We build handling equipment to order for plants that assemble and test car seats. They want one operator to move a front seat from a pallet into a fixture by hand, with no strain on the back, so we need an overhead rail manipulator.

1. Volume: 30 a year. Build cost target: €16,000, rails included.
2. Load: 60 kg rated. The first seat weighs 33 kg; a plant runs one seat model at a time.
3. Seat: up to 510 mm wide; cushion front edge 140 mm deep; backrest leaning 12°, its top 90 mm thick, about 450 mm above and 640 mm behind the cushion's front edge. Padding settles up to 30 mm. Hold it from the upholstered side, without marks; the floor rails under it must stay free.
4. Seats stand 150 mm above the floor and are set down at up to 550 mm.
5. Travel at least 1.7 m in both directions. The tracks may take 3.4 m by 3.2 m.
6. The seat's middle must reach at least 1.05 m from the axis it turns about, and turn without limit.
7. Roof: two parallel IPE 160 beams, 2,640 mm apart, undersides 3.2 m above the floor, at most 4 kN at any fixing. No drilling.
8. Feel: at most 50 N to start moving in any direction; lifting at up to 0.3 m/s. Turning can be locked against a 60 N push at the seat.
9. Safety: a stop, lost supply or burst hose must neither drop nor release the seat. A hanging seat can't be let go. EN 14238 and ISO 4414 apply.
10. Site: dry indoor hall, compressed air at 0.6 MPa and 800 l/min, 230 V sockets.
11. Makers: our shop cuts, bends, welds, turns and mills. Suppliers offer castings, extrusions, mouldings, grinding, coating and standard components.

The designer's answer:

## What the offset seat does to everything above it

The rated seat hangs 1,170 mm from the turning axis: 60 × 9.81 × 1.17 = 689 N m. The tool's own weight adds an estimated 380 N m, so I design for 1.07 kN m in any direction. The lifting parts are estimated at 114 kg, or 174 kg with the load.

| Choice | Alternative | Why it loses |
|---|---|---|
| Air cylinder with a rigid vertical guide | Rope balancer | A rope can't take 1.07 kN m |
| | Servo screw axis | Needs a drive, force sensing and safety control, against a €16,000 target |
| Hand-pushed travel | Motors on both axes | About 334 kg rolls on the runways; at 1% resistance that is 33 N |
| Air passed through rotating rings | Hose loop with a turn stop | Turning must have no limit |
| Hold between cushion nose and backrest top | Squeeze the sides | At 0.3 friction each side needs 600 / (2 × 0.3) = 1 kN on the cloth |
| | Forks below | They would lie between the seat's floor rails and the fixture |

## Rails that hang without drilling

Two 3,000 mm runways carry a 2,870 mm bridge of two rails, 800 mm apart. Travel is 1,906 mm along the runways and 1,876 mm across. All four rails share one aluminium section, 60 × 120 mm, with the wheels inside. At 30 units that is 352 m a year, enough to justify an extrusion die.

Each runway runs under one roof beam and hangs from it on two M20 rods, with claws on the beam's flanges. With the carriage at its end, one runway takes (1,320 + 938) / 2,640 = 86% of the 2.8 kN on the bridge. With half the bridge's weight, the arm's moment and the rail's overhang, the worst fixing sees about 3 kN.

The carriage hangs on four trolleys, 700 × 800 mm apart. With the arm diagonal, one corner gets 0.76/1.4 + 0.76/1.6 = 1.0 kN upward against 0.70 kN of weight. It would lift off, so counter rollers run under the bridge rails.

## Lifting by balance

The cylinder has an 80 mm bore and a 25 mm rod pointing down: 4,536 mm² on the rod side. The empty tool needs 1,118 / 4,536 = 0.25 MPa and the rated load 1,707 / 4,536 = 0.38 MPa, from a 0.5 MPa regulated supply. A 63 mm bore has 2,626 mm² and would need 0.65 MPa, more than the site has.

At 0.3 m/s the air flow is 1.36 l/s × 4.8 = 6.5 l/s, or 392 l/min. We build the cylinder ourselves, for low-friction seals and a G1/2 port with a 12 mm way. I estimate air drag below 40 N at full speed.

The stroke is 500 mm. The slide rises between the bridge rails, which saves headroom. Two size 45 guide blocks sit 255 mm apart, so the moment becomes 1.07 / 0.255 = 4.2 kN on each, against a 77.6 kN rating. One block, 97 mm long in its steel body, would magnify guide play at the seat about 12 times instead of 4.6.

A valve screwed into the cylinder's port shuts when its signal drops, so a burst hose beyond it can't empty the cylinder. A spring-applied rail brake holds 2,600 N against the 1,707 N load.

## Turning without winding up the hoses

A 50 mm spindle runs in two opposed taper roller bearings. Even over only the 66 mm between their seats, the moment gives 16 kN on each. Two rings, each with two airways, pass tool air and three on/off signals. A post on the column drives the rings, so the hoses carry no torque.

An air caliper grips a 190 mm disc at a 72 mm radius: 1,813 N × 2 faces × 0.35 × 0.072 = 91 N m. The 60 N push needs 70 N m at the seat's middle and 84 N m at its far side, 1.40 m out.

The arm is a 60.3 × 5 mm tube with a section modulus of 11.1 cm³. The full 1.07 kN m gives 96 MPa, against a yield of 355 MPa. The slide bar is weaker: across its M12 threads, without the guide rail's help, it sees 1.07 kN m / 5.7 cm³ = 188 MPa against 345 MPa. Fatigue there and at the arm's root seam is still to be worked out. The rated load bends the tube by about 3.5 mm; a 48.3 × 5 tube would give over 7.

## Holding a soft seat

A shoe takes the cushion's nose in a 147 mm opening. A padded saddle with a 100 mm throat hooks over the backrest. It opens 105 mm and can follow the padding down by 40 mm. A 50 mm cylinder pulls it with 0.5 × 1,649 = 825 N.

This pull acts well behind the shoe, so it adds to the seat's tendency to tip back. Taken about the shoe, the saddle's rear leaf sees up to (168 + 484 − 89) N m / 0.50 m = 1.1 kN. Two 16 mm guide rods take this, not the cylinder's rod. A check valve in the cylinder's port keeps the grip when air fails.

## Made without moulds or castings

| Pieces | Material | Process |
|---|---|---|
| Rails | 6063-T6 | Extruded, sawn, drilled, anodised |
| Trolley plates, end trucks | S355 | Laser-cut, reamed |
| Wheels | PA6 | Turned |
| Carriage, lift body | S235 | Sawn tube and laser-cut plate, welded |
| Slide bar and foot | S355, S235 | Welded, then ground and milled |
| Cylinder barrel, caps, piston | 6061-T6 | Turned; caps also milled |
| Swivel housing, spindle | C45, 42CrMo4 | Turned, drilled, ground |
| Column frame, arm | S355 and S235 | Sawn, turned and laser-cut, welded |
| Cabinet, covers | DC01 sheet | Laser-cut, bent, powder-coated |
| Shoe, saddle | S355 | Laser-cut, bent, welded |
| Mast sides, wings | Stainless 304 | Laser-cut; wings bent |
| Mast head block | 6061-T6 | Milled |

At 30 a year a casting pattern for the body or column would add cost without removing the machining. Guide seats are machined after welding, because welding pulls them out of plane.

Guide rail and blocks, rail brake, bearings, clamp and brake cylinders, valves, energy chains and control stations are bought.

## Air only, from inlet to buttons

All logic is air, so nothing electrical has to cross the endless joint. A 14 mm hose runs in a chain on the bridge to the filter-regulator. The cabinet holds one regulator for the empty tool and one for the loaded tool. Four lines go through a second chain and the swivel to a logic block in the column, and its tubes run on inside the arm.

Two sensors at the seat select the loaded pressure. The clamp opens only when the lift pressure shows that the seat rests; a hanging seat is lowered first. Over bare floor the pressure alone would mislead: the lift meets its lower stop with the seat still 111 mm up, and the pressure falls all the same. So the set-down signal passes a roller valve in the lift body, which the slide bar holds open. As the seat sinks from 133 to 121 mm, below the pallet's 150 mm, the bar's end leaves the roller and the valve vents the signal. A broken lever keeps the clamp shut too. Opening and closing each take two buttons.

## Building and servicing it

Weld and machine the frames, then build the cylinder and swivel on the bench. Screw the guide blocks and the roller valve in, then run the slide up into the blocks. The swivel's flange nuts are tightened before its rings and disc go on, while a socket can still reach them. On site, hang the runways, then the bridge and carriage, and close the rail ends. The lift cylinder comes out behind a screwed back cover. Finish with a leak test and set both balance pressures.

## Check against the brief

| Need | Verdict |
|---|---|
| 30 a year, €16,000 | Not costed; hand travel, cut-and-weld frames and a single die serve it. Bought parts and shop hours must be priced before release |
| 60 kg | Met for pressure, 0.38 of 0.5 MPa, and for yield in the arm tube and slide bar; fatigue open |
| Seat held, floor rails free | Opening (147 mm for 140), throat (100 for 90) and follow-up (40 for 30) fit; marks and grip to be tested |
| 150 to 550 mm | Met: 111 to 611 mm |
| Travel 1.7 m | Met: 1.88 and 1.91 m |
| Track space | Met: about 3.01 × 2.88 m of 3.4 × 3.2 m |
| Reach, endless turn | Met: 1.17 m for 1.05 m, no stop |
| Roof, 4 kN | Met at rest by estimate: about 3 kN, clamped; the force of a run into the end buffers is to be added |
| 50 N to start | Rolling about 33 N; lift and swivel friction to be added up, then all to be tested |
| 0.3 m/s | Air flow suffices; feel to be tested |
| Turn lock | Not shown: 91 N m at 0.5 MPa, against 84 N m, assumes a friction of 0.35. If tests give less than about 0.32, the brake cylinder must grow |
| Stop, air loss, burst hose, release | Provided for; to be tested, including how long the clamp's trapped air grips. If too short, its rod needs a lock |
| EN 14238, ISO 4414 | To be assessed |
| Site air | Met for lifting: 392 of 800 l/min |

These weak spots stay open:

- The turn brake needs air, and the rail axes have no brakes. After air loss the tool can still be pushed sideways. The EN 14238 assessment must settle whether spring-applied brakes are needed.
- One loaded pressure suits one seat model; another weight means resetting the regulator, which the changeover instructions must include.
- "Set down" is read below 0.27 MPa, or 1,225 N. A load lighter than about 11 kg would count as resting. The buyer must name the lightest seat, and the sensor be set to suit.
- The mass budget is 280 kg, but the pieces add up to an estimated 322 kg. The roof load above uses the higher figure; the budget must be raised to it, or 42 kg taken out.

design.py (build123d, millimetres) builds the pieces and their assembly, and ends with product, the parts list, where each made piece names the folder of its shop programs. Its other words: bodies: what moves as one, the first standing still; joins: how the copies of a body hold; joints: a tree, each at 0 in the pose drawn; stops: copies that meet at the end of a range; couples: gears, screws, belts and cables; followers: pushed along until they touch; cables: drawn only; order: each copy with the way it comes from, and how far; show: about six seconds of the product at work; stands: false if it is held, hung or bolted down; mounted: what a wall, door or bench holds; slings: cloth or cord fast to two bodies; carries: the load of its use; yearly: how many are made in a year; spec: the ratings, loads, sizes and flows of such a product; drives: what moves each axis; tools: tool points with their payload. Part 1 of 6:

FILE: design.py
"""Air-balanced, hand-guided manipulator on overhead rails, with a gripper for car seats."""

import math
from contextlib import contextmanager

from build123d import *


# ---- Rails: runways along y, bridge along x; heights from a rail's underside
RAIL_W, RAIL_H, RAIL_WALL = 60, 120, 4
RAIL_SLOT, RAIL_LIP, RAIL_FOOT, RAIL_BEVEL = 20.4, 12, 38, 12  # the slot guides the side rollers, and may come 0.8 narrower from the press
RAIL_WEBS, RAIL_TOP_LIP, RAIL_TOP_SLOT, RAIL_GROOVE = (74, 95), 7, 18, 78
BRIDGE_L, BRIDGE_Z, GAUGE = 2870, 2111, 800
RUNWAY_L, RUNWAY_Z, RUNWAY_END, SPAN = 3000, 2371, 550, 2640
RAIL_TAG_HOLES, RAIL_TAG_Z = (683, 758, 808), 88
END_BLOCK_L, END_BLOCK_W, END_BLOCK_H, END_PLATE_T = 42, 51, 60, 3
END_BOLT_X, END_BOLT_Z, END_CLAMP_X, END_SCREW_Y, END_SCREW_Z = -28, 37, -14, 15, 58
END_BUFFER_D, END_BUFFER_H, END_BUFFER_Z = 40, 30, 52
SLOT_PLATE, HANGER_PITCH = (130, 48, 12), 84
ANGLE_T, ANGLE_R, ANGLE_W, ANGLE_FOOT, ANGLE_GAP = 6, 10, 50, 62, 12
SUSPENSION_Y, SUSPENSION_FOOT, SUSPENSION_RISE = (270, -2200), (130, 60, 16), 75
SUSPENSION_D, SUSPENSION_L = 20, 100  # a rod of class 8.8, which also bears the runway's side forces in bending
CLAMP_CHANNEL, CLAMP_T, CLAMP_R, CLAW_PITCH = (170, 70, 36), 5, 8, 124
CLAW_L, CLAW_H, CLAW_T, CLAW_NOSE = 38, 38, 25, 16  # for the 82 x 7.4 flange of an IPE 160
INLET_X, TOW_X, TOW_T = -930, 300, 6
TROUGH, TROUGH_T, TROUGH_FIXINGS = (-700, 1400, -18, 182, 30), 2, (-600, 200, 1160)  # from, to, front, back, lip
SUPPLY_CHAIN_W, SUPPLY_CHAIN_Y, SUPPLY_CHAIN_SLACK = 24, 55, 60  # it lies on its side
SUPPLY_END_L, SUPPLY_EAR_T, SUPPLY_EAR_REACH, SUPPLY_EAR_PITCH = 30, 6, 34, 16
SUPPLY_HOSE, CLIP_OFFSET, CLIP_LEG = 14, 20, 2

# ---- Trolleys: heights from the underside of their rail
WEB_T, WEB_L, WEB_HEAD, WEB_TOP, WEB_SIDE, WEB_EYE = 10, 196, 150, 68, 40, 22
TRUCK_BOTTOM, TRUCK_WAIST, TRUCK_ROLLER_X, TRUCK_DROP = 10, 38, 62, 50
WHEEL_D, WHEEL_W, WHEEL_Y, WHEEL_BASE, WHEEL_RIB = 60, 13, 11, 80, 3
AXLE_D, AXLE_HUB, AXLE_L = 12, 16, 49
WHEEL_BEARING = (12, 28, 8)  # 6001
SIDE_ROLLER = (6, 19, 6)  # a 626 bearing, whose outer ring turns, as one ring
SIDE_ROLLER_X, SHIM_T = 87, 1.5
COUNTER_ROLLER = (8, 22, 7)  # a 608 bearing as one ring
COUNTER_X, COUNTER_PLAY = 68, 0.2  # under the rail, against the tilt of the offset load; set in the play of their screws
CHEEK_T, CHEEK_TOP, CHEEK_SIDE, CHEEK_BOTTOM, CHEEK_FLAT, CHEEK_NOTCH = 5, 2, 103, 145, 66, (14, 14)
CHEEK_BOLTS, CHEEK_SCREWS = [(-30, -17), (30, -17)], [(-89, -32), (89, -32)]
PIN_D, PIN_HOLE, PIN_HEAD, PIN_HEAD_H, PIN_PLAY, PIN_DROP = 16, 16.5, 22, 4, 1, 100

# ---- Carriage
BEAM_L, BEAM_W, BEAM_H, BEAM_Z, TUBE_WALL = 792, 60, 80, 1876, 3
CROSS_L, CROSS_W, CROSS_X, PLUG_HEAD = 852, 50, 150, 4
LUG_W, LUG_T, LUG_GAP, TROLLEY_X, SPARE_LUG_X = 56, 10, 22, 350, 210
DECK_W, DECK_FRONT, DECK_BACK, DECK_T = 330, -210, 220, 8
DECK_WINDOW = (-70, 70, -62, 125)  # over the slide and the cylinder

# ---- Lift body: origin under the middle of its flange
FLANGE_W, FLANGE_FRONT, FLANGE_BACK, FLANGE_T = 240, -135, 172, 12
FLANGE_BOLTS = [(x, y) for x in (-90, -30, 30, 90) for y in (-113, 150)]
BODY_W, BODY_H, BODY_FRONT, BODY_BACK, FRONT_T, SIDE_T = 200, 703, -85, 122, 10, 5
BODY_TOE, BODY_BACK_H = -50, 593
BACK_T, STRIP_W, BACK_SCREW_Z = 2, 20, (-40, -295, -550)
GUIDE_Z, GUIDE_H, GUIDE_ALONG, GUIDE_ACROSS = -620, 60, 80, 100  # size 45 flanged ball guide, ISO 12090-1
GUIDE_L, GUIDE_W, GUIDE_RAIL_H, GUIDE_PITCH, GUIDE_SCREWS, GUIDE_SINK = 930, 45, 38, 105, 9, 17
GUIDE_SPAN, GUIDE_BLOCK_L, GUIDE_FLANGE_T = 255, 139, 15  # a second block turns the arm's moment into two forces of 4.2 kN
RAIL_BRAKE_L, RAIL_BRAKE_ALONG, RAIL_BRAKE_PORT = 108, 60, 24  # between the blocks
GUIDE_SEAT_W, GUIDE_SEAT_T, GUIDE_SEAT_END, SLIDE_WINDOW_GAP = 124, 11, 55, 4
LIFT_STROKE, BUMPER_D, BUMPER_H = 500, 25, 20
STOP_W, STOP_L, STOP_PITCH = 30, 60, 36
HEIGHT_TRIP, HEIGHT_RAMP = 14, (3, 8)  # the slide bar's end leaves the height valve's roller between 22 and 10 above the lower stop
REGULATOR_AT, REGULATOR_EARS, FEED_X = (-27, -118, -278), (34, 48), 55
CONDUIT_D, CLIP_AT = 22, [(-76, -672), (72, -672)]
TANK_AT, TANK_D, TANK_L, TANK_WALL, TANK_RIM, TANK_BOSS = (-195, -92, -130), 120, 110, 4, 128, 92
PILOT_LOOP = [(-150, 60, -48), (-165, -125, -48), (-250, -130, -105), (-325, -130, -112), (-395, -130, -85), (-350, -140, -55), (-300, -140, -85)]
TANK_PORTS, TANK_ARM, TANK_FOOT = [(-30, -12), (22, 24)], 80, 55
CHAIN_X, CHAIN_Y, CHAIN_W, CHAIN_H, CHAIN_R, CHAIN_PITCH = -154, -62, 62, 26, 50, 26
CHAIN_BEND_Z, CHAIN_FIXED_Z, CHAIN_MOVING_Z, CHAIN_END, CHAIN_SCREW_X = -328, -632, -703, 35, 18
GUIDE_SHEET_T, GUIDE_SHEET_TOP, GUIDE_SHEET_LIP, GUIDE_SHEET_LEAF = 3, -340, 21, 48

# ---- Lift cylinder, hung behind the slide: origin on its head's top face
BORE, BARREL_D, BARREL_L, ROD_D, ROD_L = 80, 86, 566, 25, 579
CAP_D, CAP_W, HEAD_T, GLAND_T, SPIGOT_H = 124, 94, 30, 35, 10
TIE_PITCH, CYLINDER_SHIFT = 72, 5  # tie rods as ISO 15552, bore 80
BARREL_LEAD, ROD_NECK, ROD_FLATS, ROD_LEAD = (1.5, 2), (23, 14), (21, 12), 4  # the seals ride up ramps of 20 and 14 degrees
PISTON_H, PISTON_SEAT, PISTON_SEAL, WEAR_BAND = 30, 3, (70, 7), (77, 10)
ROD_BUSH, ROD_SEAL, GLAND_LIP, FLOAT_H = (25, 35, 30), (32, 6), 5, 79
LIFT_WAY, LIFT_WAY_Y, LIFT_TUBE, WAY_OVERRUN = 12, 27, 12, 3  # a 12 x 9 tube: the hand feels under 40 N of drag at 300 mm/s
BREATHER_TAP, GLAND_PORT_TAP, PISTON_TAP, ROD_END_TAP = 14, 13, (12, 25), (16, 28)  # thread and length

# ---- Cabinet: origin in the middle of its back
CABINET_W, CABINET_H, CABINET_D, CABINET_Z, SHEET_T = 310, 380, 190, -303, 1.5
CABINET_LIP, DOOR_D, DOOR_GAP, LOCK_AT, HINGE_Z, HINGE_D = 26, 18, 1, (-105, 5), 120, 10
CABINET_SCREWS = [(y, z) for y in (-55, 110) for z in (-155, 155)]
PANEL_W, PANEL_H, PANEL_T = 246, 340, 5
DOOR_TAB, DOOR_TAB_T, DOOR_TAB_GAP = (-120, -80, 33, 22), 2, 1.5  # from, to, reach, leg
KEY_CHAIN = [(-129, 135), (-98, 58), (-41, 38), (150, 112)]
CONDUIT_AT, PILOT_AT = (150, -98), (138, 130)
LIFT_HOSE_Z, BLOCKING_WAY, RAIL_BRAKE_WAY, HEIGHT_WAY = 50, (100, 40), (-45, -42), (-40, 0)  # through the cabinet's back
VALVE_BASE = 4
# Air units: where they stand, their body (across, along, high) and their push-in ports (across, along, tube)
CABINET_UNITS = {
    "Distributor": ((8, 60), (24, 150, 25), {"amplifier": (0, -60, 10), "tool air": (0, -36, 6), "empty": (0, -12, 4), "loaded": (0, 12, 4), "sensor": (0, 36, 4), "feed": (0, 60, 10)}),
    "Empty regulator": ((-90, 105), (50, 56, 36), {"in": (17, -20, 4), "out": (-17, -20, 4)}),
    "Loaded regulator": ((-90, 5), (50, 56, 36), {"in": (17, -20, 4), "out": (-17, -20, 4)}),
    "Selector valve": ((-90, -105), (30, 90, 24), {"empty": (-9, 22, 4), "loaded": (-9, 36, 4), "pilot": (9, 36, 4), "reservoir": (9, 18, 4), "out": (9, 0, 4), "unloaded": (9, -18, 4), "free": (9, -36, 4)}),
    "Set-down sensor": ((-45, -104), (26, 56, 30), {"light": (-6, 20, 4), "sense": (6, 20, 4), "heavy": (6, 4, 4), "in": (0, -12, 4)}),
    "Lock valve": ((-8, -104), (26, 56, 30), {"in": (6, 20, 4), "brake": (-6, 8, 4), "free": (0, -20, 4)}),
    "Flow amplifier": ((45, -110), (60, 70, 50), {"in": (-18, 24, 10), "out": (-18, -24, 12), "pilot": (-18, 0, 4)}),
    "Lowering valve": ((100, -70), (36, 90, 40), {"in": (0, -32, 12), "pilot": (-10, -10, 4), "weight": (-10, 6, 4), "line": (11, 6, 4), "out": (0, 32, 12)}),
    "Supply sensor": ((45, 115), (26, 56, 30), {"sense": (0, -4, 4), "in": (0, -20, 4), "out": (0, 20, 4)}),
    "Line sensor": ((85, 112), (26, 56, 30), {"in": (0, 20, 4), "lock": (-6, -4, 4), "sense": (6, -4, 4), "out": (0, -20, 4)}),
}

# ---- Slide and swivel: origin under the middle of the slide's foot
SLEW_Y, SLIDE_W, SLIDE_T, SLIDE_TOP, SLIDE_Z = 62, 100, 20, 970, 1223
FOOT_W, FOOT_FRONT, FOOT_BACK, FOOT_T = 148, -82, 80, 24
FOOT_GUSSET = (64, 180, 6)  # long behind the bar, high, thick
RAIL_SEAT, FACING = 0.3, 1  # ground off the bar, and milled off the foot and the guide's seat, after welding
STOP_LUG_W, STOP_LUG_T, STOP_LUG_Z, BUMPER_X = 41, 25, 713, 28
BRACKET_T = 4
SWIVEL_FLANGE, SWIVEL_FLANGE_T, SWIVEL_NECK, SWIVEL_D, SWIVEL_H, SWIVEL_SPIGOT = 156, 20, 108, 104, 145, 3
STUD_CIRCLE, STUD_COUNT, DISC_CIRCLE, DISC_COUNT = 132, 6, 92, 6  # a 16 mm socket clears the neck
RING_D, RING_H, RING_Z, RING_PLAY = 124, 27.8, (-104, -76), 0.2
RING_SEALS, RING_WAYS, RING_GROOVE, RING_CORD = (-10, 0, 10), (-5, 5), 3.4, 2.5  # PTFE-coated O-rings, which turn lightly
RING_RELIEF, RING_FLAT, RING_PORT_TAP, RING_PORT_ANGLE, RING_HOSE_R = (0.4, 3.4, 1.1), 0.6, (6, 5.5), 145, 120  # relief: deep, wide, ramp
DRIVE_PIN_D, DRIVE_NOSE, DRIVE_HOLE = 12, (8, 7), (10, 5.5)  # nose and hole
GALLERY_R, GALLERY_ANGLES, GALLERY_STEP, AIR_WAY, CROSS_WAY, RING_WAY = 45.5, (170, 130, 110, 70), -56, 5, 4.5, 3.2
# The four lines through the slew: their tube, and their place in the bundle
LINES = {"tool air": (6, -3.3, 0), "run": (4, 1.2, 4.2), "loaded": (4, 1.2, -4.2), "set down": (4, 4.7, 0)}
COLLAR_D, COLLAR_H, DISC_D, DISC_T, DISC_BORE, DISC_FLOAT, DISC_HOLE = 116, 26.8, 190, 6, 64, 2, 8.5
TAPER_BORE, TAPER_D, TAPER_T, TAPER_CUP, CUP_Z = 50, 80, 20, 15.5, (-47, -113)  # 32010
SPINDLE_TOP, SPINDLE_END, SPINDLE_COLLAR, SEAL_H = -11, -227, 60, 8
COLLAR_SCREWS = (0, 120, 240)
CROSS_PIN_D, CROSS_PIN_Z = 10, (-177, -212)
FOOT_SINK, STUD_TAP, DISC_TAP, GALLERY_TAP, SWIVEL_PORT_TAP = (26, 15), (10, 15), (6, 13), (8, 10), 9

# ---- Column: origin on the slew axis, on top of its head plate
SLEW_ANGLE, COLUMN_DROP = -14, 260
BOX_LEFT, BOX_RIGHT, BOX_FRONT, BOX_BACK, BOX_H, COVER_LIP, COVER_SCREW_IN = -145, 72, -100, 95, 650, 20, 12
SEAM_SCREW_IN, SEAM_SCREW_PITCH = 10, 285
COVER_TAB, COVER_TAB_T = 20, 4
HEAD_PLATE_T, BASE_PLATE_T, COLUMN_TUBE = 15, 6, (80, 100, 4)
NECK_D, NECK_H, NECK_SPIGOT, NECK_BORE_DEPTH = 66, 103, 50, 75
POST_X, POST_D, POST_H, POST_FOOT, POST_SCREW_Y, POST_STAY_Z = -126, 30, 222, (30, 84, 6), 30, 104
POST_SLEEVE_L, POST_SLEEVE_WALL = 31, 2.5
BRAKE_X, BRAKE_W, BRAKE_CYLINDER_H, BRAKE_BASE_T, BRAKE_PITCH = -72, 66, 70, 25, 46.5  # ISO 21287, bore 50
BRAKE_BACK, BRAKE_THROAT, BRAKE_JAW, BRAKE_CLAW_T = 39, 26, 14, 25
PLUNGER_D, LINING_D, LINING_T, BRAKE_GAP, JAW_GAP, BRAKE_ROD_OUT = 30, 24, 4, 1.5, 1, 8
GAUGE_AT, GAUGE_WINDOW, GAUGE_TAB_T, LAMP_AT = (47, -87), 41, 4, (68, -135)
REAR_AT, REAR_REACH, REAR_STUB_D, REAR_BAR_D, REAR_BAR_L = (18, -78), 195, 28, 16, 320
REAR_SOCKET = 40
HOSE_HOLE_D, HOSE_HOLE_Y, BUSH_HOLE = 45, 10, 18
COLUMN_UNITS = {  # on the left wall of the column tube
    "Logic block": ((0, -190), (64, 150, 24), {
        "tool air": (21, 64, 6), "run": (7, 64, 4), "loaded": (-7, 64, 4), "set down": (-21, 64, 4), "gauge": (-24, 40, 4), "indicator": (-24, 24, 4),
        "brake air": (-24, -30, 6), "brake": (-24, -48, 4), "clamp air": (24, -10, 6), "open": (24, -30, 4), "shut": (24, -48, 4), "sensor air": (5, -24, 4), "sensor": (-5, -24, 4),
        "upper button": (5, -34, 4), "right air": (5, -44, 4), "lower button": (-5, -44, 4), "stop": (5, -54, 4), "knob": (-5, -54, 4), "left air": (5, -64, 4), "left button": (-5, -64, 4)}),
    "Brake valve": ((-20, -330), (22, 60, 24), {"in": (0, 0, 6), "pilot": (0, 18, 4), "out": (0, -18, 6)}),
    "Clamp valve": ((20, -380), (22, 110, 24), {"in": (0, 8, 6), "open": (0, 25, 4), "shut": (0, 42, 4), "rear": (0, -15, 6), "front": (0, -35, 6)}),
}

# ---- Arm: origin on the slew axis, at the height of the tube
ARM_Z, ARM_D, ARM_WALL, ARM_END, ARM_NOTCH = -566, 60.3, 5, -1190, 42
ARM_FLANGE, ARM_BOLTS = (110, 130, 15), [(x, z) for x in (-38, 38) for z in (-48, 48)]
ARM_COLLAR_D, ARM_COLLAR_L, ARM_TIP_R, ARM_TIP_T, ARM_TIP_HOLE, ARM_PORT_Y, ARM_PORT_D = 74, 24, 36, 10, 32, -672, 28
ARM_SPIGOT, ARM_TAPER, ARM_SEAM, ARM_BACKING, ARM_COLLAR_BORE = 10, 7, 40, 6, 46  # the collar is a welding neck

# ---- Handlebar: origin on the arm's axis
HANDLE_Y, SPLIT_W, SPLIT_H, SPLIT_L, SPLIT_GAP, SPLIT_BOLTS = -752, 35.5, 92, 55, 1, [(y, z) for y in (-17, 17) for z in (-38, 38)]
STEM_X, STEM_D, SHELF_Z, SHELF_T, SHELF_R, SHELF_W, SHELF_FRONT, SHELF_UP = -18, 25, 113, 5, 8, 104, 36, 190
BAR_D, BAR_L, BAR_CLAMP, BAR_CLAMP_Y, BAR_CLAMP_PITCH = 30, 650, (59, 30, 21), 30, 40  # DIN 3015, size 4
TRAY_X, TRAY_W, TRAY_H, TRAY_D, TRAY_Z, TRAY_T, TRAY_SCREWS = -110, 428, 200, 55, 137, 2, [(-32, 165), (32, 165)]
STATION_W, STATION_D, STATION_SCREW = 72, 55, 22
STATIONS = {"Stop button": [(-176, 193)], "Selector knob": [(-100, 193)], "Push button": [(-176, 81), (176, 193), (176, 81)]}

# ---- Gripper: origin on the arm's axis, in the shoe's middle plane; the seat faces +x
REACH = 1170
ARM_FOOT, ARM_FOOT_T, ARM_FOOT_BOLTS, GUSSET_X, GUSSET_T = (-72, 36, -70, 55), 8, [(-55, -50), (-55, 36), (0, -52)], 27, 6
SHOE_W, SHOE_T, SHOE_TOP, SHOE_BOTTOM, SHOE_FRONT, SHOE_LIP, SHOE_R, SHOE_LIP_R = 200, 5, -121, -283, 195, 115, 65, 10
CROWN, CROWN_Z, CROWN_T = (-75, 26, 132), -58, 12
RIB_Y, RIB_T, RIB_BACK, RIB_TIP = 55, 6, -135, -160
HOOD_T, HOOD_R, HOOD_SLOPE, HOOD_START, HOOD_KNEE, HOOD_END = 4, 40, 12, 140, -98, -242
LEVER_AT, LEVER_ANGLE, LEVER_SKEW, LEVER_BLOCK, LEVER_D, LEVER_L = (152, -58), 51, 8, (30, 28, 42), 20, 145  # 35 of finger room to the arm
LEVER_PIN_D, LEVER_PIN_AT = 6, 17  # keeps the lever from turning
LINK_T, LINK_BOLTS = 6, [(-69, -93), (-117, -86)]
LINK_OUTLINE = [(-42, -62), (-150, -60, 40), (-206, -36, 25), (-280, -36, 20), (-262, -146, 15), (-42, -116)]
SHOE_PAD, SHOE_WINDOW = (60, 180, 5), (13, 47, 14, 86)  # the window: from, to, and its angles round the bend
SENSOR_BODY, SENSOR_W, SENSOR_BLADE = (150, 182, -125, -104), 22, (25, 45, -228)  # under the hood; the blade: from, to, down to

# ---- Mast against the backrest: origin under the clamp cylinder, z along it
MAST_AT, MAST_LEAN, MAST_BACK, MAST_FRONT, MAST_H, MAST_T = (-266, -41), 12, -45, 35, 346, 6
MAST_BOLTS, MAST_SCREW_X = [(13, -15), (62, -54), (8, -80)], (-27, 16)
CLAMP_STROKE, CLAMP_OUT, CLAMP_BODY, CLAMP_W, CLAMP_PITCH, CLAMP_CAP, CLAMP_NOSE, CLAMP_COLLAR = 150, 45, 256, 65, 46.5, 33, 37, 40.2  # ISO 15552, bore 50, collar 40 d11
CLAMP_SQUEEZE = 40  # how far the saddle can follow the backrest down
HEAD_BLOCK_T, HEAD_BLOCK_LEG, HEAD_BLOCK_ROWS, HEAD_BLOCK_SINK = 36, 56, (247, 284), (15, 9)  # legs and counterbores
GUIDE_ROD_D, GUIDE_ROD_L, GUIDE_ROD_Y, GUIDE_BUSH = 16, 265, 44, (16, 18, 20)
HOOK_BODY, HOOK_W, HOOK_ROLLER_D, HOOK_TRIP = (-44, -21, 103, 148), 20, 10, 10  # it passes air in the last 10 before the backrest and beyond
FACE_T, FACE_BOTTOM, FACE_NOTCH, FACE_WINDOW, FACE_SCREW_Y = 5, 190, 68, (56, 294, 332), 41
WING_T, WING_R, WING_Z, WING_BACK, WING_W, WING_FLAT, WING_TIP, WING_BEND, WING_LEAF, WING_SLOT = 4, 4, 173, -65, 47, 190, 75, 35, (30, 76), (-44, 23, 20)
YOKE_Z, YOKE_T, YOKE_GAP, YOKE_RIB_Y, YOKE_RIB_X = 357, 15, 2, 22, -24
COUPLING_D, COUPLING_HEAD, COUPLING_FLOAT = 25, (32, 8), 0.5
GUIDE_ROD_TAP, COUPLING_TAP, COUPLING_PITCH = (8, 18), 16, 1.5
SADDLE_W, SADDLE_T, SADDLE_FRONT, SADDLE_BACK, SADDLE_TOP, SADDLE_PAD_T = 250, 4, -56, -164, 410, 10
SADDLE_KNEE, SADDLE_FLARE = 372, (50, 35)  # the lead-in behind the backrest: its length and angle

# ---- The seat that is carried. Backrest: height along the mast, half width, bolster, rear. Cushion: x, half width, bolster, middle, underside
BACKREST = [(-250, 200, 20, -122), (-170, 208, 45, -128), (-20, 212, 65, -138), (100, 220, 65, -158), (220, 226, 50, -168), (330, 228, 25, -164), (380, 224, 10, -158), (396, 204, 0, -150)]
CUSHION = [(-300, 215, -250, -262, -350), (-200, 238, -235, -225, -360), (-60, 248, -182, -175, -335), (50, 252, -146, -132, -305), (125, 252, -138, -126, -277), (170, 250, -152, -146, -274), (189, 236, -185, -185, -268)]
SEAT_Y, SEAT_RAIL_Y, SEAT_RAIL_Z = 22, 185, -345

# ---- Sizes that follow
WHEEL_Z = RAIL_LIP + WHEEL_D / 2
BEAM_TOP = BEAM_Z + BEAM_H
DECK_Z = BEAM_TOP + CROSS_W
BODY_Z = DECK_Z - FLANGE_T
GUIDE_FACE = BODY_FRONT + FRONT_T + GUIDE_SEAT_T
GUIDE_MID, RAIL_SEAT_Z = SLIDE_TOP - GUIDE_L / 2, SLIDE_TOP - GUIDE_L - 2
SLIDE_FRONT = GUIDE_FACE + GUIDE_H - RAIL_SEAT - SLEW_Y
SLIDE_MID = SLIDE_FRONT + SLIDE_T / 2
STOP_LUG_Y = SLIDE_FRONT + 1 + STOP_LUG_T / 2
CYLINDER_Y = SLEW_Y + CYLINDER_SHIFT
LIFT_UP = BODY_Z - (SLIDE_Z + STOP_LUG_Z + STOP_LUG_T + BUMPER_H)
STOP_Z = SLIDE_Z + STOP_LUG_Z - BUMPER_H + LIFT_UP - LIFT_STROKE - BODY_Z - STOP_W / 2
HEIGHT_VALVE_AT = (GUIDE_FACE + GUIDE_H + GUIDE_ROD_D / 2,
                   SLIDE_Z + SLIDE_TOP + LIFT_UP - LIFT_STROKE - BODY_Z + HEIGHT_TRIP - (YOKE_Z - GUIDE_ROD_L + HOOK_TRIP + 4))
RUNWAY_MID = RUNWAY_END - RUNWAY_L / 2
END_STOP = END_BLOCK_L + END_BUFFER_H + WEB_HEAD / 2
BRIDGE_RANGE = [RUNWAY_END - RUNWAY_L + END_STOP + GAUGE / 2, RUNWAY_END - END_STOP - GAUGE / 2]
CARRIAGE_RUN = BRIDGE_L / 2 - END_STOP - TROLLEY_X
DISC_Z = COLUMN_DROP - SWIVEL_H - DISC_FLOAT - DISC_T
ARM_ROOT = -COLUMN_TUBE[1] / 2 - ARM_FLANGE[2]
ARM_FOOT_Z = CROWN_Z + CROWN_T
CLAMP_SHOULDER = CLAMP_BODY + CLAMP_NOSE + CLAMP_OUT
PRESSURE, TOP_PRESSURE = 0.5, 0.6  # MPa
LIFT_AREA = math.pi / 4 * (BORE**2 - ROD_D**2)
CLAMP_AREA = math.pi / 4 * (50**2 - 20**2)
BRAKE_AREA, BRAKE_SPRING = math.pi / 4 * (2 * 50**2 - 16**2), 50  # two pistons; 91 N m at the disc

# ---- Threads and screws: pitch, clearance hole, socket, hexagon
G18, G14, G12 = 9.73, 13.16, 20.96  # ISO 228 ports
PITCH = {4: 0.7, 5: 0.8, 6: 1, 8: 1.25, 10: 1.5, 12: 1.75, 16: 2, 20: 2.5, G18: 0.907, G14: 1.337, G12: 1.814}
CORE = {4: 3.3, 5: 4.2, 6: 5, 8: 6.8, 10: 8.5, 12: 10.2, 16: 14, 20: 17.5, G18: 8.8, G14: 11.8, G12: 19.1}
CLEAR = {4: 4.5, 5: 5.5, 6: 6.6, 8: 9, 10: 11, 12: 13.5, 16: 17.5, 20: 22}
CAP_HEAD = {4: 7, 5: 8.5, 6: 10, 8: 13, 10: 16, 12: 18, 16: 24}
SOCKET = {4: 3, 5: 4, 6: 5, 8: 6, 10: 8, 12: 10, 16: 14}
FLATS = {5: 8, 6: 10, 8: 13, 10: 16, 12: 18, 16: 24, 20: 30}
HEX_HEAD = {8: 5.3, 10: 6.4, 12: 7.5}
NUT_H = {5: 4.7, 6: 5.2, 8: 6.8, 10: 8.4, 12: 10.8, 20: 18}
DRILL_POINT = 118

X, Y, Z = Vector(1, 0, 0), Vector(0, 1, 0), Vector(0, 0, 1)
UP, DOWN = (Align.CENTER, Align.CENTER, Align.MIN), (Align.CENTER, Align.CENTER, Align.MAX)


# ======== Features

def outline(points):
    """A sketch through corners (u, v), or (u, v, radius) where one is rounded."""
    ends, edges = [], []
    for before, corner, after in zip([points[-1], *points], points, [*points[1:], points[0]]):
        p = Vector(*corner[:2])
        a, b = (Vector(*before[:2]) - p).normalized(), (Vector(*after[:2]) - p).normalized()
        radius, half = (corner[2] if len(corner) > 2 else 0), math.radians(a.get_angle(b)) / 2
        ends.append((p + a * radius / math.tan(half), p + b * radius / math.tan(half)))
        if radius:
            edges.append(Edge.make_three_point_arc(ends[-1][0], p + (a + b).normalized() * (radius / math.sin(half) - radius), ends[-1][1]))
    edges += [Edge.make_line(a[1], b[0]) for a, b in zip(ends, [*ends[1:], ends[0]]) if (a[1] - b[0]).length > 1e-6]
    return Face(Wire.combine(edges)[0])


def frame(u0, u1, v0, v1, radius=0):
    return outline([(u0, v0, radius), (u1, v0, radius), (u1, v1, radius), (u0, v1, radius)])


def mirrored(half):
    """The corners of a shape that is symmetric about u = 0, from those of its right half."""
    return [*half, *[(-u, *rest) for u, *rest in reversed(half) if u]]


def folded(line, t, radius):
    """The section of bent sheet that lies to the left of a line; radius: inside, one for all bends or one each."""
    points = [Vector(*p) for p in line]
    ways = [(b - a).normalized() for a, b in zip(points, points[1:])]
    radii = radius if isinstance(radius, tuple) else (radius,) * len(ways)
    near, far = [line[0]], [tuple(points[0] + Z.cross(ways[0]) * t)[:2]]
    for p, a, b, r in zip(points[1:], ways, ways[1:], radii):
        left = a.cross(b).Z > 0
        near.append((p.X, p.Y, r + t * left))
        far.append((*tuple(p + Z.cross(a + b) * t / (1 + a.dot(b)))[:2], r + t * (not left)))
    return outline([*near, line[-1], tuple(points[-1] + Z.cross(ways[-1]) * t)[:2], *reversed(far)])


def along_x(sketch, x0, x1, mode=Mode.ADD):
    """Extrudes a sketch in (y, z) from x0 to x1."""
    extrude(Plane.YZ.offset(x0) * sketch, x1 - x0, dir=X, mode=mode)


def along_y(sketch, y0, y1, mode=Mode.ADD):
    """Extrudes a sketch in (x, z) from y0 to y1."""
    extrude(Plane.XZ.offset(-y0) * sketch, y1 - y0, dir=Y, mode=mode)


def along_z(sketch, z0, z1, mode=Mode.ADD):
    """Extrudes a sketch in (x, y) from z0 to z1."""
    extrude(Plane.XY.offset(z0) * sketch, z1 - z0, dir=Z, mode=mode)


def turned(outside, inside=()):
    """Revolves a profile about z; both contours are (diameter, z), rising."""
    inside = inside or [(0, outside[0][1]), (0, outside[-1][1])]
    revolve(Plane.XZ * outline([(d / 2, z) for d, z in [*outside, *reversed(inside)]]), Axis.Z)


def sleeve(d, z0, z1, edge=0.5):
    """The contour of a plain diameter with both edges broken; a negative edge suits a bore."""
    return [(d - 2 * edge, z0), (d, z0 + abs(edge)), (d, z1 - abs(edge)), (d - 2 * edge, z1)]


def groove(d, root, z0, z1):
    return [(d, z0), (root, z0), (root, z1), (d, z1)]


def aim(point, way):
    """A place at a point, with -z along way."""
    return Plane(point, z_dir=-Vector(way)).location


def stub(points, way, d, length, mode=Mode.ADD):
    with Locations(*[aim(p, way) for p in points]):
        Cylinder(d / 2, length, align=DOWN, mode=mode)


def drill(points, way, d, depth, blind=False):
    stub(points, way, d, depth, Mode.SUBTRACT)
    if blind:
        with Locations(*[aim(Vector(p) + way * depth, way) for p in points]):
            Cone(0, d / 2, d / 2 / math.tan(math.radians(DRILL_POINT / 2)), align=DOWN, mode=Mode.SUBTRACT)


def tap(points, way, d, depth, blind=False, core=None):
    """A thread at its major diameter; a blind one is drilled three pitches deeper."""
    drill(points, way, d, depth)
    if blind:
        drill(points, way, core or CORE[d], depth + math.ceil(3 * PITCH[d]), blind=True)


def countersink(points, way, d, depth):
    """For an ISO 10642 head."""
    drill(points, way, CLEAR[d], depth)
    with Locations(*[aim(p, way) for p in points]):
        Cone(d / 2, 1.12 * d, 0.62 * d, align=DOWN, mode=Mode.SUBTRACT)


def hexagon_outline(flats):
    return outline(circle_of(flats / math.cos(math.radians(30)), 6))


def hexagon(flats, z0, z1, mode=Mode.ADD):
    along_z(hexagon_outline(flats), z0, z1, mode)


def box_tube(w, h, wall):
    """The section of cold-formed hollow steel, EN 10219."""
    return Face(frame(-w / 2, w / 2, -h / 2, h / 2, 2 * wall).outer_wire(), [frame(wall - w / 2, w / 2 - wall, wall - h / 2, h / 2 - wall, wall).outer_wire()])


def polar(radius, angle):
    return radius * math.cos(math.radians(angle)), radius * math.sin(math.radians(angle))


def circle_of(d, count, start=0):
    return [polar(d / 2, start + 360 * k / count) for k in range(count)]


def square_of(pitch):
    return [(u, v) for u in (-pitch / 2, pitch / 2) for v in (-pitch / 2, pitch / 2)]


def at_x(x, points):
    return [(x, u, v) for u, v in points]


def at_y(y, points):
    return [(u, y, v) for u, v in points]


def at_z(z, points):
    return [(u, v, z) for u, v in points]


# ======== Rails and their hangers

RAIL_IN = RAIL_W / 2 - RAIL_WALL
RAIL_SECTION = mirrored([
    (RAIL_IN, RAIL_WEBS[0]), (RAIL_IN, RAIL_LIP), (RAIL_SLOT / 2, RAIL_LIP), (RAIL_SLOT / 2, 0), (RAIL_FOOT / 2, 0), (RAIL_W / 2, RAIL_BEVEL),
    (RAIL_W / 2, RAIL_GROOVE - 2), (RAIL_W / 2 - 1.5, RAIL_GROOVE - 1), (RAIL_W / 2 - 1.5, RAIL_GROOVE + 1), (RAIL_W / 2, RAIL_GROOVE + 2),
    (RAIL_W / 2, RAIL_H - 2), (RAIL_W / 2 - 2, RAIL_H), (RAIL_TOP_SLOT / 2, RAIL_H), (RAIL_TOP_SLOT / 2, RAIL_H - RAIL_TOP_LIP),
    (RAIL_IN, RAIL_H - RAIL_TOP_LIP), (RAIL_IN, RAIL_WEBS[1] + RAIL_WALL)])
RAIL_VOID = mirrored([(RAIL_IN, RAIL_WEBS[0] + RAIL_WALL), (RAIL_IN, RAIL_WEBS[1])])
END_SCREWS = [(-END_SCREW_Y, END_SCREW_Z), (END_SCREW_Y, END_SCREW_Z)]
HANGER_BOLTS = [(-HANGER_PITCH / 2, 0), (HANGER_PITCH / 2, 0)]
SUPPLY_END_X, SUPPLY_Z = TOW_X + TOW_T / 2, TROUGH_T + SUPPLY_CHAIN_W / 2
SUPPLY_RUN = CARRIAGE_RUN / 2 + SUPPLY_CHAIN_SLACK
SUPPLY_FOOT_SCREWS = [(SUPPLY_END_X + (SUPPLY_END_L + s * SUPPLY_EAR_PITCH) / 2, SUPPLY_CHAIN_Y + SUPPLY_EAR_REACH) for s in (-1, 1)]
HANGER_EYE = RUNWAY_Z - TRUCK_DROP - BRIDGE_Z - RAIL_H


def rail(length):
    with BuildPart() as bar:
        along_x(outline(RAIL_SECTION), -length / 2, length / 2)
        along_x(outline(RAIL_VOID), -length / 2, length / 2, Mode.SUBTRACT)
        drill([(s * (length / 2 + END_BOLT_X), -RAIL_W / 2, END_BOLT_Z) for s in (-1, 1)], Y, CLEAR[10], RAIL_W)
    return bar.part


def make_runway():
    return rail(RUNWAY_L)


def make_bridge_rail():
    with BuildPart() as bar:
        add(rail(BRIDGE_L))
        drill([(x, -RAIL_W / 2, RAIL_TAG_Z) for x in RAIL_TAG_HOLES], Y, 9, RAIL_WALL)
    return bar.part


def make_end_block():
    with BuildPart() as block:
        along_x(frame(-END_BLOCK_W / 2, END_BLOCK_W / 2, RAIL_LIP, RAIL_LIP + END_BLOCK_H), -END_BLOCK_L, 0)
        drill([(END_BOLT_X, -END_BLOCK_W / 2, END_BOLT_Z)], Y, CLEAR[10], END_BLOCK_W)
        tap([(END_CLAMP_X, 0, RAIL_LIP)], Z, 8, 18, blind=True)
        tap(at_x(0, END_SCREWS), -X, 6, 15, blind=True)
        tap([(-END_BLOCK_L, 0, END_BUFFER_Z)], X, 8, 14, blind=True)
    return block.part


def make_end_plate():
    with BuildPart() as plate:
        along_x(outline(mirrored([(RAIL_FOOT / 2, 0), (RAIL_W / 2, RAIL_BEVEL), (RAIL_W / 2, RAIL_H, 3)])), 0, END_PLATE_T)
        drill(at_x(0, END_SCREWS), X, CLEAR[6], END_PLATE_T)
    return plate.part


def make_slot_plate():
    length, width, t = SLOT_PLATE
    with BuildPart() as plate:
        along_z(frame(-length / 2, length / 2, -width / 2, width / 2, 5), -t, 0)
        tap(at_z(0, HANGER_BOLTS), -Z, 12, t)
    return plate.part


def make_hanger_angle():
    top = HANGER_EYE + ANGLE_W / 2
    with BuildPart() as angle:
        along_y(folded([(ANGLE_GAP / 2, top), (ANGLE_GAP / 2, 0), (ANGLE_FOOT, 0)], ANGLE_T, ANGLE_R), -ANGLE_W / 2, ANGLE_W / 2)
        along_x(outline(mirrored([(ANGLE_W / 2, 0), (ANGLE_W / 2, top, ANGLE_W / 2)])), 0, ANGLE_FOOT, Mode.INTERSECT)
        drill([(ANGLE_GAP / 2, 0, HANGER_EYE)], X, PIN_D, ANGLE_T)
        drill([(HANGER_PITCH / 2, 0, 0)], Z, CLEAR[12], ANGLE_T)
    return angle.part


def make_hose_trough():
    """The energy chain of the supply hose slides in it, behind the near bridge rail."""
    x0, x1, front, back, lip = TROUGH
    with BuildPart() as trough:
        along_x(folded([(front, 0), (back, 0), (back, lip)], TROUGH_T, 1.5 * TROUGH_T), x0, x1)
        along_z(frame(SPAN / 2 - ANGLE_FOOT - 10, x1 + 10, front - 10, RAIL_W / 2, 5), 0, TROUGH_T, Mode.SUBTRACT)  # clears the hanger
        drill(at_z(0, SUPPLY_FOOT_SCREWS), Z, CLEAR[5], TROUGH_T)
        drill([(x + dx, 0, 0) for x in TROUGH_FIXINGS for dx, _ in HANGER_BOLTS], Z, CLEAR[12], TROUGH_T)
    return trough.part


def make_suspension_foot():
    length, width, t = SUSPENSION_FOOT
    with BuildPart() as foot:
        along_z(frame(-length / 2, length / 2, -width / 2, width / 2, 8), 0, t)
        drill(at_z(t, HANGER_BOLTS), -Z, CLEAR[12], t)
        tap([(0, 0, t)], -Z, SUSPENSION_D, t)
    return foot.part


def make_clamp_channel():
    length, width, height = CLAMP_CHANNEL
    with BuildPart() as channel:
        along_x(folded([(-width / 2, height), (-width / 2, 0), (width / 2, 0), (width / 2, height)], CLAMP_T, CLAMP_R), -length / 2, length / 2)
        drill([(0, 0, 0)], Z, CLEAR[SUSPENSION_D], CLAMP_T)
        drill([(-CLAW_PITCH / 2, 0, 0), (CLAW_PITCH / 2, 0, 0)], Z, CLEAR[12], CLAMP_T)
    return channel.part


def make_beam_claw():
    """Stands in the channel; its nose reaches over the flange of the roof beam."""
    h, top = CLAW_L / 2, CLAW_H + CLAW_NOSE
    with BuildPart() as claw:
        along_y(outline([(-h, 0), (h, 0), (h, top, 10), (-h - CLAW_NOSE, top, 6), (-h - CLAW_NOSE, CLAW_H), (-h, CLAW_H, 3)]), -CLAW_T / 2, CLAW_T / 2)
        tap([(0, 0, 0)], Z, 12, 24, blind=True)
    return claw.part


# ======== Trolleys

WHEEL_CENTRES = [(-WHEEL_BASE / 2, WHEEL_Z), (WHEEL_BASE / 2, WHEEL_Z)]
COUNTER_CENTRES = [(s * COUNTER_X, -COUNTER_ROLLER[1] / 2 - COUNTER_PLAY) for s in (-1, 1)]
AXLE_SHOULDER = WHEEL_Y + WHEEL_RIB
AXLE_CLIP = AXLE_SHOULDER + WHEEL_BEARING[2]
AXLE_HALF = [(AXLE_HUB + 0.03, AXLE_SHOULDER - 0.5), (AXLE_HUB - 0.97, AXLE_SHOULDER), (AXLE_D + 0.01, AXLE_SHOULDER),
             *groove(AXLE_D + 0.01, AXLE_D - 0.5, AXLE_CLIP, AXLE_CLIP + 1.1), (AXLE_D + 0.01, AXLE_L / 2 - 0.5), (AXLE_D - 0.99, AXLE_L / 2)]
AXLE = [*[(d, -z) for d, z in reversed(AXLE_HALF)], *AXLE_HALF]
WHEEL_SEAT, WHEEL_BEAD, WHEEL_BEAD_Z = WHEEL_BEARING[1] - 0.1, WHEEL_BEARING[1] - 0.5, WHEEL_RIB + WHEEL_BEARING[2] + 0.1  # the bearing is pressed past the bead
WHEEL = sleeve(WHEEL_D, 0, WHEEL_W, 1), [(24, 0), (24, WHEEL_RIB), (WHEEL_SEAT, WHEEL_RIB), (WHEEL_SEAT, WHEEL_BEAD_Z), (WHEEL_BEAD, WHEEL_BEAD_Z), *sleeve(WHEEL_BEAD, 0, WHEEL_W, -1)[2:]]


def pin_profile(grip, seat):
    """A headed pin with a DIN 471 groove, driven into the first eye so that it can't turn; z = 0 under the head."""
    d, tight, clip = PIN_D - 0.05, PIN_D + 0.04, -grip - PIN_PLAY
    return [(d - 2, clip - 5), (d, clip - 4), *groove(d, 15.2, clip - 1.1, clip), (d, -seat - 1), (tight, -seat), (tight, 0), (PIN_HEAD, 0), (PIN_HEAD, PIN_HEAD_H - 1), (PIN_HEAD - 2, PIN_HEAD_H)]


CARRIAGE_GRIP, HANGER_GRIP = LUG_GAP + 2 * LUG_T, ANGLE_GAP + 2 * ANGLE_T
CARRIAGE_PIN, HANGER_PIN = pin_profile(CARRIAGE_GRIP, LUG_T), pin_profile(HANGER_GRIP, ANGLE_T)


def make_trolley_web():
    with BuildPart() as web:
        along_y(outline(mirrored([(WEB_L / 2, -WEB_SIDE, 5), (WEB_L / 2, 0), (WEB_HEAD / 2, 0), (WEB_HEAD / 2, WEB_TOP, 3)])), -WEB_T / 2, WEB_T / 2)
        drill(at_y(-WEB_T / 2, WHEEL_CENTRES), Y, AXLE_HUB, WEB_T)
        for points, d in ((CHEEK_BOLTS, 10), (COUNTER_CENTRES, 8), (CHEEK_SCREWS, 5)):
            drill(at_y(-WEB_T / 2, points), Y, CLEAR[d], WEB_T)
        tap([(-SIDE_ROLLER_X, 0, 0), (SIDE_ROLLER_X, 0, 0)], -Z, 6, 11, blind=True)
    return web.part


def make_end_truck():
    """Runs inside a runway; its two tongues carry the bridge rails at their gauge."""
    mid, eye, inner, outer = GAUGE / 2, -TRUCK_DROP - WEB_EYE, (GAUGE - WEB_HEAD) / 2, (GAUGE + WEB_HEAD) / 2
    with BuildPart() as truck:
        along_y(outline(mirrored([(inner - 30, TRUCK_WAIST, 10), (inner, TRUCK_BOTTOM, 10), (mid - WEB_EYE, TRUCK_BOTTOM, 5), (mid - WEB_EYE, eye, WEB_EYE), (mid + WEB_EYE, eye, WEB_EYE),
                                  (mid + WEB_EYE, TRUCK_BOTTOM, 5), (outer, TRUCK_BOTTOM), (outer, WEB_TOP, 3)])), -WEB_T / 2, WEB_T / 2)
        for s in (-1, 1):
            drill([(s * mid + x, -WEB_T / 2, z) for x, z in WHEEL_CENTRES], Y, AXLE_HUB, WEB_T)
            drill([(s * mid, -WEB_T / 2, -TRUCK_DROP)], Y, PIN_HOLE, WEB_T)
            tap([(s * (mid + TRUCK_ROLLER_X), 0, TRUCK_BOTTOM)], Z, 6, 11, blind=True)
    return truck.part


def make_trolley_cheek():
    side, (notch, step_down) = WEB_L / 2, CHEEK_NOTCH
    with BuildPart() as cheek:
        along_y(outline(mirrored([(CHEEK_FLAT / 2, -CHEEK_BOTTOM, 5), (side, -CHEEK_SIDE, 5), (side, -step_down, 2), (side - notch, -step_down, 2), (side - notch, -CHEEK_TOP, 2)])), 0, CHEEK_T)
        for points, d in ((CHEEK_BOLTS, 10), (COUNTER_CENTRES, 8), (CHEEK_SCREWS, 5)):
            drill(at_y(0, points), Y, CLEAR[d], CHEEK_T)
        drill([(0, 0, -PIN_DROP)], Y, PIN_D, CHEEK_T)
    return cheek.part


def make_axle():
    with BuildPart() as axle:
        turned(AXLE)
    return axle.part


def make_wheel():
    with BuildPart() as wheel:
        turned(*WHEEL)
    return wheel.part


def make_carriage_pin():
    with BuildPart() as pin:
        turned(CARRIAGE_PIN)
    return pin.part


def make_hanger_pin():
    with BuildPart() as pin:
        turned(HANGER_PIN)
    return pin.part


# ======== Carriage

def make_carriage_beam():
    with BuildPart() as beam:
        along_x(box_tube(BEAM_W, BEAM_H, TUBE_WALL), -BEAM_L / 2, BEAM_L / 2)
    return beam.part


def make_cross_member():
    with BuildPart() as member:
        along_y(box_tube(CROSS_W, CROSS_W, TUBE_WALL), -CROSS_L / 2, CROSS_L / 2)
    return member.part


def make_lug():
    eye = BRIDGE_Z - PIN_DROP - BEAM_TOP
    with BuildPart() as lug:
        along_y(outline(mirrored([(LUG_W / 2, 0), (LUG_W / 2, eye + LUG_W / 2, LUG_W / 2)])), -LUG_T / 2, LUG_T / 2)
        drill([(0, -LUG_T / 2, eye)], Y, PIN_D, LUG_T)
    return lug.part


TOW_HEAD = (SUPPLY_CHAIN_Y + 2 * CHAIN_R - GAUGE / 2, BRIDGE_Z + RAIL_H + SUPPLY_Z + SUPPLY_EAR_REACH)
TOW_SCREWS = [(TOW_HEAD[0] + s * SUPPLY_EAR_PITCH / 2, TOW_HEAD[1]) for s in (-1, 1)]


def make_tow_arm():
    """Reaches round the trough and drives the moving end of the supply chain."""
    (y, z), root, back = TOW_HEAD, (BEAM_W - GAUGE) / 2, TROUGH[3] - GAUGE / 2 + 10
    with BuildPart() as arm:
        along_x(outline([(root, BEAM_TOP - 10), (root, BEAM_Z + 20), (back + 28, BRIDGE_Z - 40, 60), (back + 28, z + 12, 20), (y - 18, z + 12, 5), (y - 18, z - 12, 5), (back, z - 12, 5),
                         (back, BRIDGE_Z - 30, 40)]), -TOW_T / 2, TOW_T / 2)
        drill(at_x(-TOW_T / 2, TOW_SCREWS), X, CLEAR[5], TOW_T)
    return arm.part


def make_carriage_plate():
    with BuildPart() as plate:
        along_z(frame(-DECK_W / 2, DECK_W / 2, DECK_FRONT, DECK_BACK, 10), 0, DECK_T)
        drill(at_z(0, FLANGE_BOLTS), Z, CLEAR[12], DECK_T)
        along_z(frame(*DECK_WINDOW, 20), 0, DECK_T, Mode.SUBTRACT)
    return plate.part


# ======== Lift body

BODY_IN = BODY_FRONT + FRONT_T
TIE_RODS = square_of(TIE_PITCH)
STRIP_X = BODY_W / 2 - SIDE_T - STRIP_W / 2
BACK_SCREWS = [(s * STRIP_X, z) for s in (-1, 1) for z in BACK_SCREW_Z]
UPPER_GUIDE_Z, RAIL_BRAKE_Z = GUIDE_Z + GUIDE_SPAN, GUIDE_Z + GUIDE_SPAN / 2
GUIDE_BOLTS, UPPER_GUIDE_BOLTS, RAIL_BRAKE_BOLTS = [[(x * GUIDE_ACROSS / 2, mid + z * along / 2) for x in (-1, 1) for z in (-1, 1)]
                                                    for mid, along in ((GUIDE_Z, GUIDE_ALONG), (UPPER_GUIDE_Z, GUIDE_ALONG), (RAIL_BRAKE_Z, RAIL_BRAKE_ALONG))]
REGULATOR_SCREWS = [(REGULATOR_AT[0] + s * REGULATOR_EARS[0], REGULATOR_AT[2] + REGULATOR_EARS[1]) for s in (-1, 1)]
STOP_Y = SLEW_Y + STOP_LUG_Y
STOP_SCREWS = [(STOP_Y + s * STOP_PITCH / 2, STOP_Z) for s in (-1, 1)]
FEED_AT, LIFT_HOSE_AT = (-25, REGULATOR_AT[2]), (CYLINDER_Y, CABINET_Z + LIFT_HOSE_Z)
BLOCKING_AT, RAIL_BRAKE_AT, HEIGHT_AT = [(y, CABINET_Z + z) for y, z in (BLOCKING_WAY, RAIL_BRAKE_WAY, HEIGHT_WAY)]
SIDE_WAYS = [FEED_AT, LIFT_HOSE_AT, BLOCKING_AT, RAIL_BRAKE_AT, HEIGHT_AT]
TANK_BACK = TANK_AT[1] + TANK_L
TANK_SCREWS = [(TANK_BACK + TANK_FOOT - 15, TANK_AT[2] + s * (TANK_ARM / 2 - 15)) for s in (-1, 1)]
CHAIN_FRONT = CHAIN_Y - CHAIN_H / 2
CHAIN_REAR = CHAIN_Y + 2 * CHAIN_R + CHAIN_H / 2
GUIDE_SHEET_SCREWS = [(CHAIN_FRONT + GUIDE_SHEET_LEAF - 18, z) for z in (GUIDE_SHEET_TOP - 20, CHAIN_FIXED_Z + 20)]
CHAIN_FIXED_SCREWS = [(CHAIN_X + s * CHAIN_SCREW_X, CHAIN_FIXED_Z + CHAIN_END / 2) for s in (-1, 1)]
CHAIN_MOVING_SCREWS = [(CHAIN_X + s * CHAIN_SCREW_X, CHAIN_MOVING_Z + CHAIN_END / 2) for s in (-1, 1)]
TANK_LID = [*sleeve(TANK_RIM, 0, 10, 1), (TANK_BOSS, 10), (TANK_BOSS, 17), (TANK_BOSS - 6, 20)]


def make_body_flange():
    half, bar = SLIDE_W / 2 + SLIDE_WINDOW_GAP, SLEW_Y + SLIDE_FRONT
    with BuildPart() as flange:
        along_z(frame(-FLANGE_W / 2, FLANGE_W / 2, FLANGE_FRONT, FLANGE_BACK, 10), 0, FLANGE_T)
        tap(at_z(FLANGE_T, FLANGE_BOLTS), -Z, 12, FLANGE_T)
        drill([(x, CYLINDER_Y + y, 0) for x, y in TIE_RODS], Z, CLEAR[10], FLANGE_T)
        drill([(0, CYLINDER_Y, 0)], Z, 36, FLANGE_T)  # breather
        along_z(frame(-half, half, bar - GUIDE_RAIL_H - SLIDE_WINDOW_GAP, bar + SLIDE_T + SLIDE_WINDOW_GAP, 5), 0, FLANGE_T, Mode.SUBTRACT)  # the slide rises through it
    return flange.part


def make_body_front():
    with BuildPart() as front:
        along_y(frame(-BODY_W / 2, BODY_W / 2, -BODY_H, 0), BODY_FRONT, BODY_IN)
        countersink(at_y(BODY_FRONT, GUIDE_BOLTS), Y, 12, FRONT_T)
        tap(at_y(BODY_FRONT, REGULATOR_SCREWS + CLIP_AT), Y, 6, FRONT_T)
        drill([(FEED_X, BODY_FRONT, REGULATOR_AT[2])], Y, BUSH_HOLE, FRONT_T)
    return front.part


def make_guide_seat():
    """Welded inside the front and then faced, so that both blocks and the rail brake lie in one plane"""
    with BuildPart() as seat:
        along_y(frame(-GUIDE_SEAT_W / 2, GUIDE_SEAT_W / 2, GUIDE_Z - GUIDE_SEAT_END, UPPER_GUIDE_Z + GUIDE_SEAT_END, 6), BODY_IN, GUIDE_FACE)
        drill(at_y(GUIDE_FACE, GUIDE_BOLTS), -Y, CLEAR[12], GUIDE_SEAT_T)
        tap(at_y(GUIDE_FACE, UPPER_GUIDE_BOLTS + RAIL_BRAKE_BOLTS), -Y, 10, GUIDE_SEAT_T)
    return seat.part


def make_valve_tab():
    """Welded inside the front, for the height valve; drawn in that valve's axes."""
    with BuildPart() as tab:
        along_y(frame(BODY_IN - HEIGHT_VALVE_AT[0], HOOK_BODY[1] - 2, HOOK_BODY[2] + 2, HOOK_BODY[3] - 4), RIB_Y, RIB_Y + MAST_T)
        drill(at_y(RIB_Y, HOOK_SCREWS), Y, CLEAR[4], MAST_T)
    return tab.part


def body_side():
    with BuildPart() as side:
        along_x(outline([(BODY_IN, 0), (BODY_IN, -BODY_H), (BODY_TOE, -BODY_H), (BODY_BACK, -BODY_BACK_H), (BODY_BACK, 0)]), -SIDE_T / 2, SIDE_T / 2)
        drill(at_x(-SIDE_T / 2, STOP_SCREWS), X, CLEAR[8], SIDE_T)
    return side.part


def make_body_side_left():
    with BuildPart() as side:
        add(body_side())
        tap(at_x(-SIDE_T / 2, TANK_SCREWS + GUIDE_SHEET_SCREWS), X, 5, SIDE_T)
        drill(at_x(-SIDE_T / 2, [(HEIGHT_VALVE_AT[0] + x, HEIGHT_VALVE_AT[1] + z) for x, z in HOOK_SCREWS]), X, 9, SIDE_T)  # the height valve's screws go in through them
    return side.part

def make_body_side_right():
    with BuildPart() as side:
        add(body_side())
        tap([(SIDE_T / 2, y, CABINET_Z + z) for y, z in CABINET_SCREWS], -X, 5, SIDE_T)
        drill(at_x(-SIDE_T / 2, SIDE_WAYS), X, BUSH_HOLE, SIDE_T)
    return side.part


def make_body_strip():
    """Welded inside each side wall, for the screws of the back cover."""
    with BuildPart() as strip:
        along_z(frame(-STRIP_W / 2, STRIP_W / 2, -SIDE_T, 0), -BODY_BACK_H, 0)
        tap([(0, 0, z) for z in BACK_SCREW_Z], -Y, 5, SIDE_T)
    return strip.part


def make_body_back():
    """The lift cylinder comes out behind it."""
    half = BODY_W / 2 - SIDE_T - 1
    with BuildPart() as back:
        along_y(frame(-half, half, -BODY_BACK_H, -1, 3), BODY_BACK - BACK_T, BODY_BACK)
        drill(at_y(BODY_BACK, BACK_SCREWS), -Y, CLEAR[5], BACK_T)
    return back.part


def make_stop_block():
    with BuildPart() as block:
        along_y(frame(-STOP_W, 0, -STOP_W / 2, STOP_W / 2), -STOP_L / 2, STOP_L / 2)
        tap([(0, s * STOP_PITCH / 2, 0) for s in (-1, 1)], -X, 8, 17, blind=True)
    return block.part


def make_tank_shell():
    with BuildPart() as shell:
        Cylinder(TANK_D / 2, TANK_L, align=DOWN)
        Cylinder(TANK_D / 2 - TANK_WALL, TANK_L, align=DOWN, mode=Mode.SUBTRACT)
    return shell.part


def make_tank_lid():
    with BuildPart() as lid:
        turned(TANK_LID)
        tap(at_z(TANK_LID[-1][1], TANK_PORTS), -Z, G18, TANK_LID[-1][1])
    return lid.part


def make_tank_bracket():
    """The reservoir's back wall, with an arm to the body; origin on the reservoir's axis."""
    wall = -BODY_W / 2 - TANK_AT[0]
    with BuildPart() as bracket:
        along_z(folded([(0, 0), (wall, 0), (wall, TANK_FOOT)], SIDE_T, SIDE_T), -TANK_ARM / 2, TANK_ARM / 2)
        stub([(0, 0, 0)], Y, TANK_RIM + 4, SIDE_T)
        drill([(wall, y - TANK_BACK, z - TANK_AT[2]) for y, z in TANK_SCREWS], -X, CLEAR[5], SIDE_T)
    return bracket.part


def make_chain_guide():
    wall, front, end = -BODY_W / 2, CHAIN_FRONT - GUIDE_SHEET_T, CHAIN_X - CHAIN_W / 2
    with BuildPart() as guide:
        along_z(folded([(end, front), (wall, front), (wall, front + GUIDE_SHEET_LEAF)], GUIDE_SHEET_T, GUIDE_SHEET_T), CHAIN_FIXED_Z, GUIDE_SHEET_TOP)
        along_y(frame(end - 10, wall - GUIDE_SHEET_LIP, CHAIN_FIXED_Z + CHAIN_END, GUIDE_SHEET_TOP + 10, 3), front, CHAIN_FRONT, Mode.SUBTRACT)
        drill(at_x(wall, GUIDE_SHEET_SCREWS), -X, CLEAR[5], GUIDE_SHEET_T)
        drill(at_y(front, CHAIN_FIXED_SCREWS), Y, CLEAR[5], GUIDE_SHEET_T)
    return guide.part


# ======== Lift cylinder

SPIGOT_D = BORE - 0.3
GLAND_Z = -HEAD_T - BARREL_L
SPIGOT = [(SPIGOT_D, 0), *groove(SPIGOT_D, BORE - 4, 3, 6.4), (SPIGOT_D, SPIGOT_H - 1), (SPIGOT_D - 2, SPIGOT_H)]
HEAD = [*sleeve(CAP_D, -HEAD_T, 0), *SPIGOT]
BUSH_SEAT_Z, GLAND_PORT = GLAND_LIP + ROD_SEAL[1] + 0.5 - GLAND_T, (0, CAP_W / 2, -GLAND_T / 2)
GLAND = ([*sleeve(CAP_D, -GLAND_T, 0), *SPIGOT],
         [(ROD_D + 1, -GLAND_T), (ROD_D + 1, GLAND_LIP - GLAND_T), (ROD_SEAL[0], GLAND_LIP - GLAND_T), (ROD_SEAL[0], BUSH_SEAT_Z - 0.5), (ROD_SEAL[0] + 1, BUSH_SEAT_Z),
          (ROD_BUSH[1], BUSH_SEAT_Z), *sleeve(ROD_BUSH[1], 0, SPIGOT_H, -0.5)[2:]])
BARREL = ([(BARREL_D, 0), (BARREL_D, BARREL_L)],
          [(BORE + BARREL_LEAD[0], 0), (BORE, BARREL_LEAD[1]), (BORE, BARREL_L - BARREL_LEAD[1]), (BORE + BARREL_LEAD[0], BARREL_L)])
PISTON_D = BORE - 0.8
PISTON = ([(PISTON_D - 2, 0), (PISTON_D, 1), *groove(PISTON_D, PISTON_SEAL[0], 4, 4.5 + PISTON_SEAL[1]), *groove(PISTON_D, WEAR_BAND[0], 16, 16.2 + WEAR_BAND[1]), (PISTON_D, PISTON_H - 1), (PISTON_D - 2, PISTON_H)],
          [(ROD_D + 0.1, 0), (ROD_D + 0.1, PISTON_SEAT), (CLEAR[12], PISTON_SEAT), (CLEAR[12], PISTON_H - 13), (20, PISTON_H - 13), (20, PISTON_H)])
ROD_GROUND = ROD_D - 0.06  # f7 once it is chromed
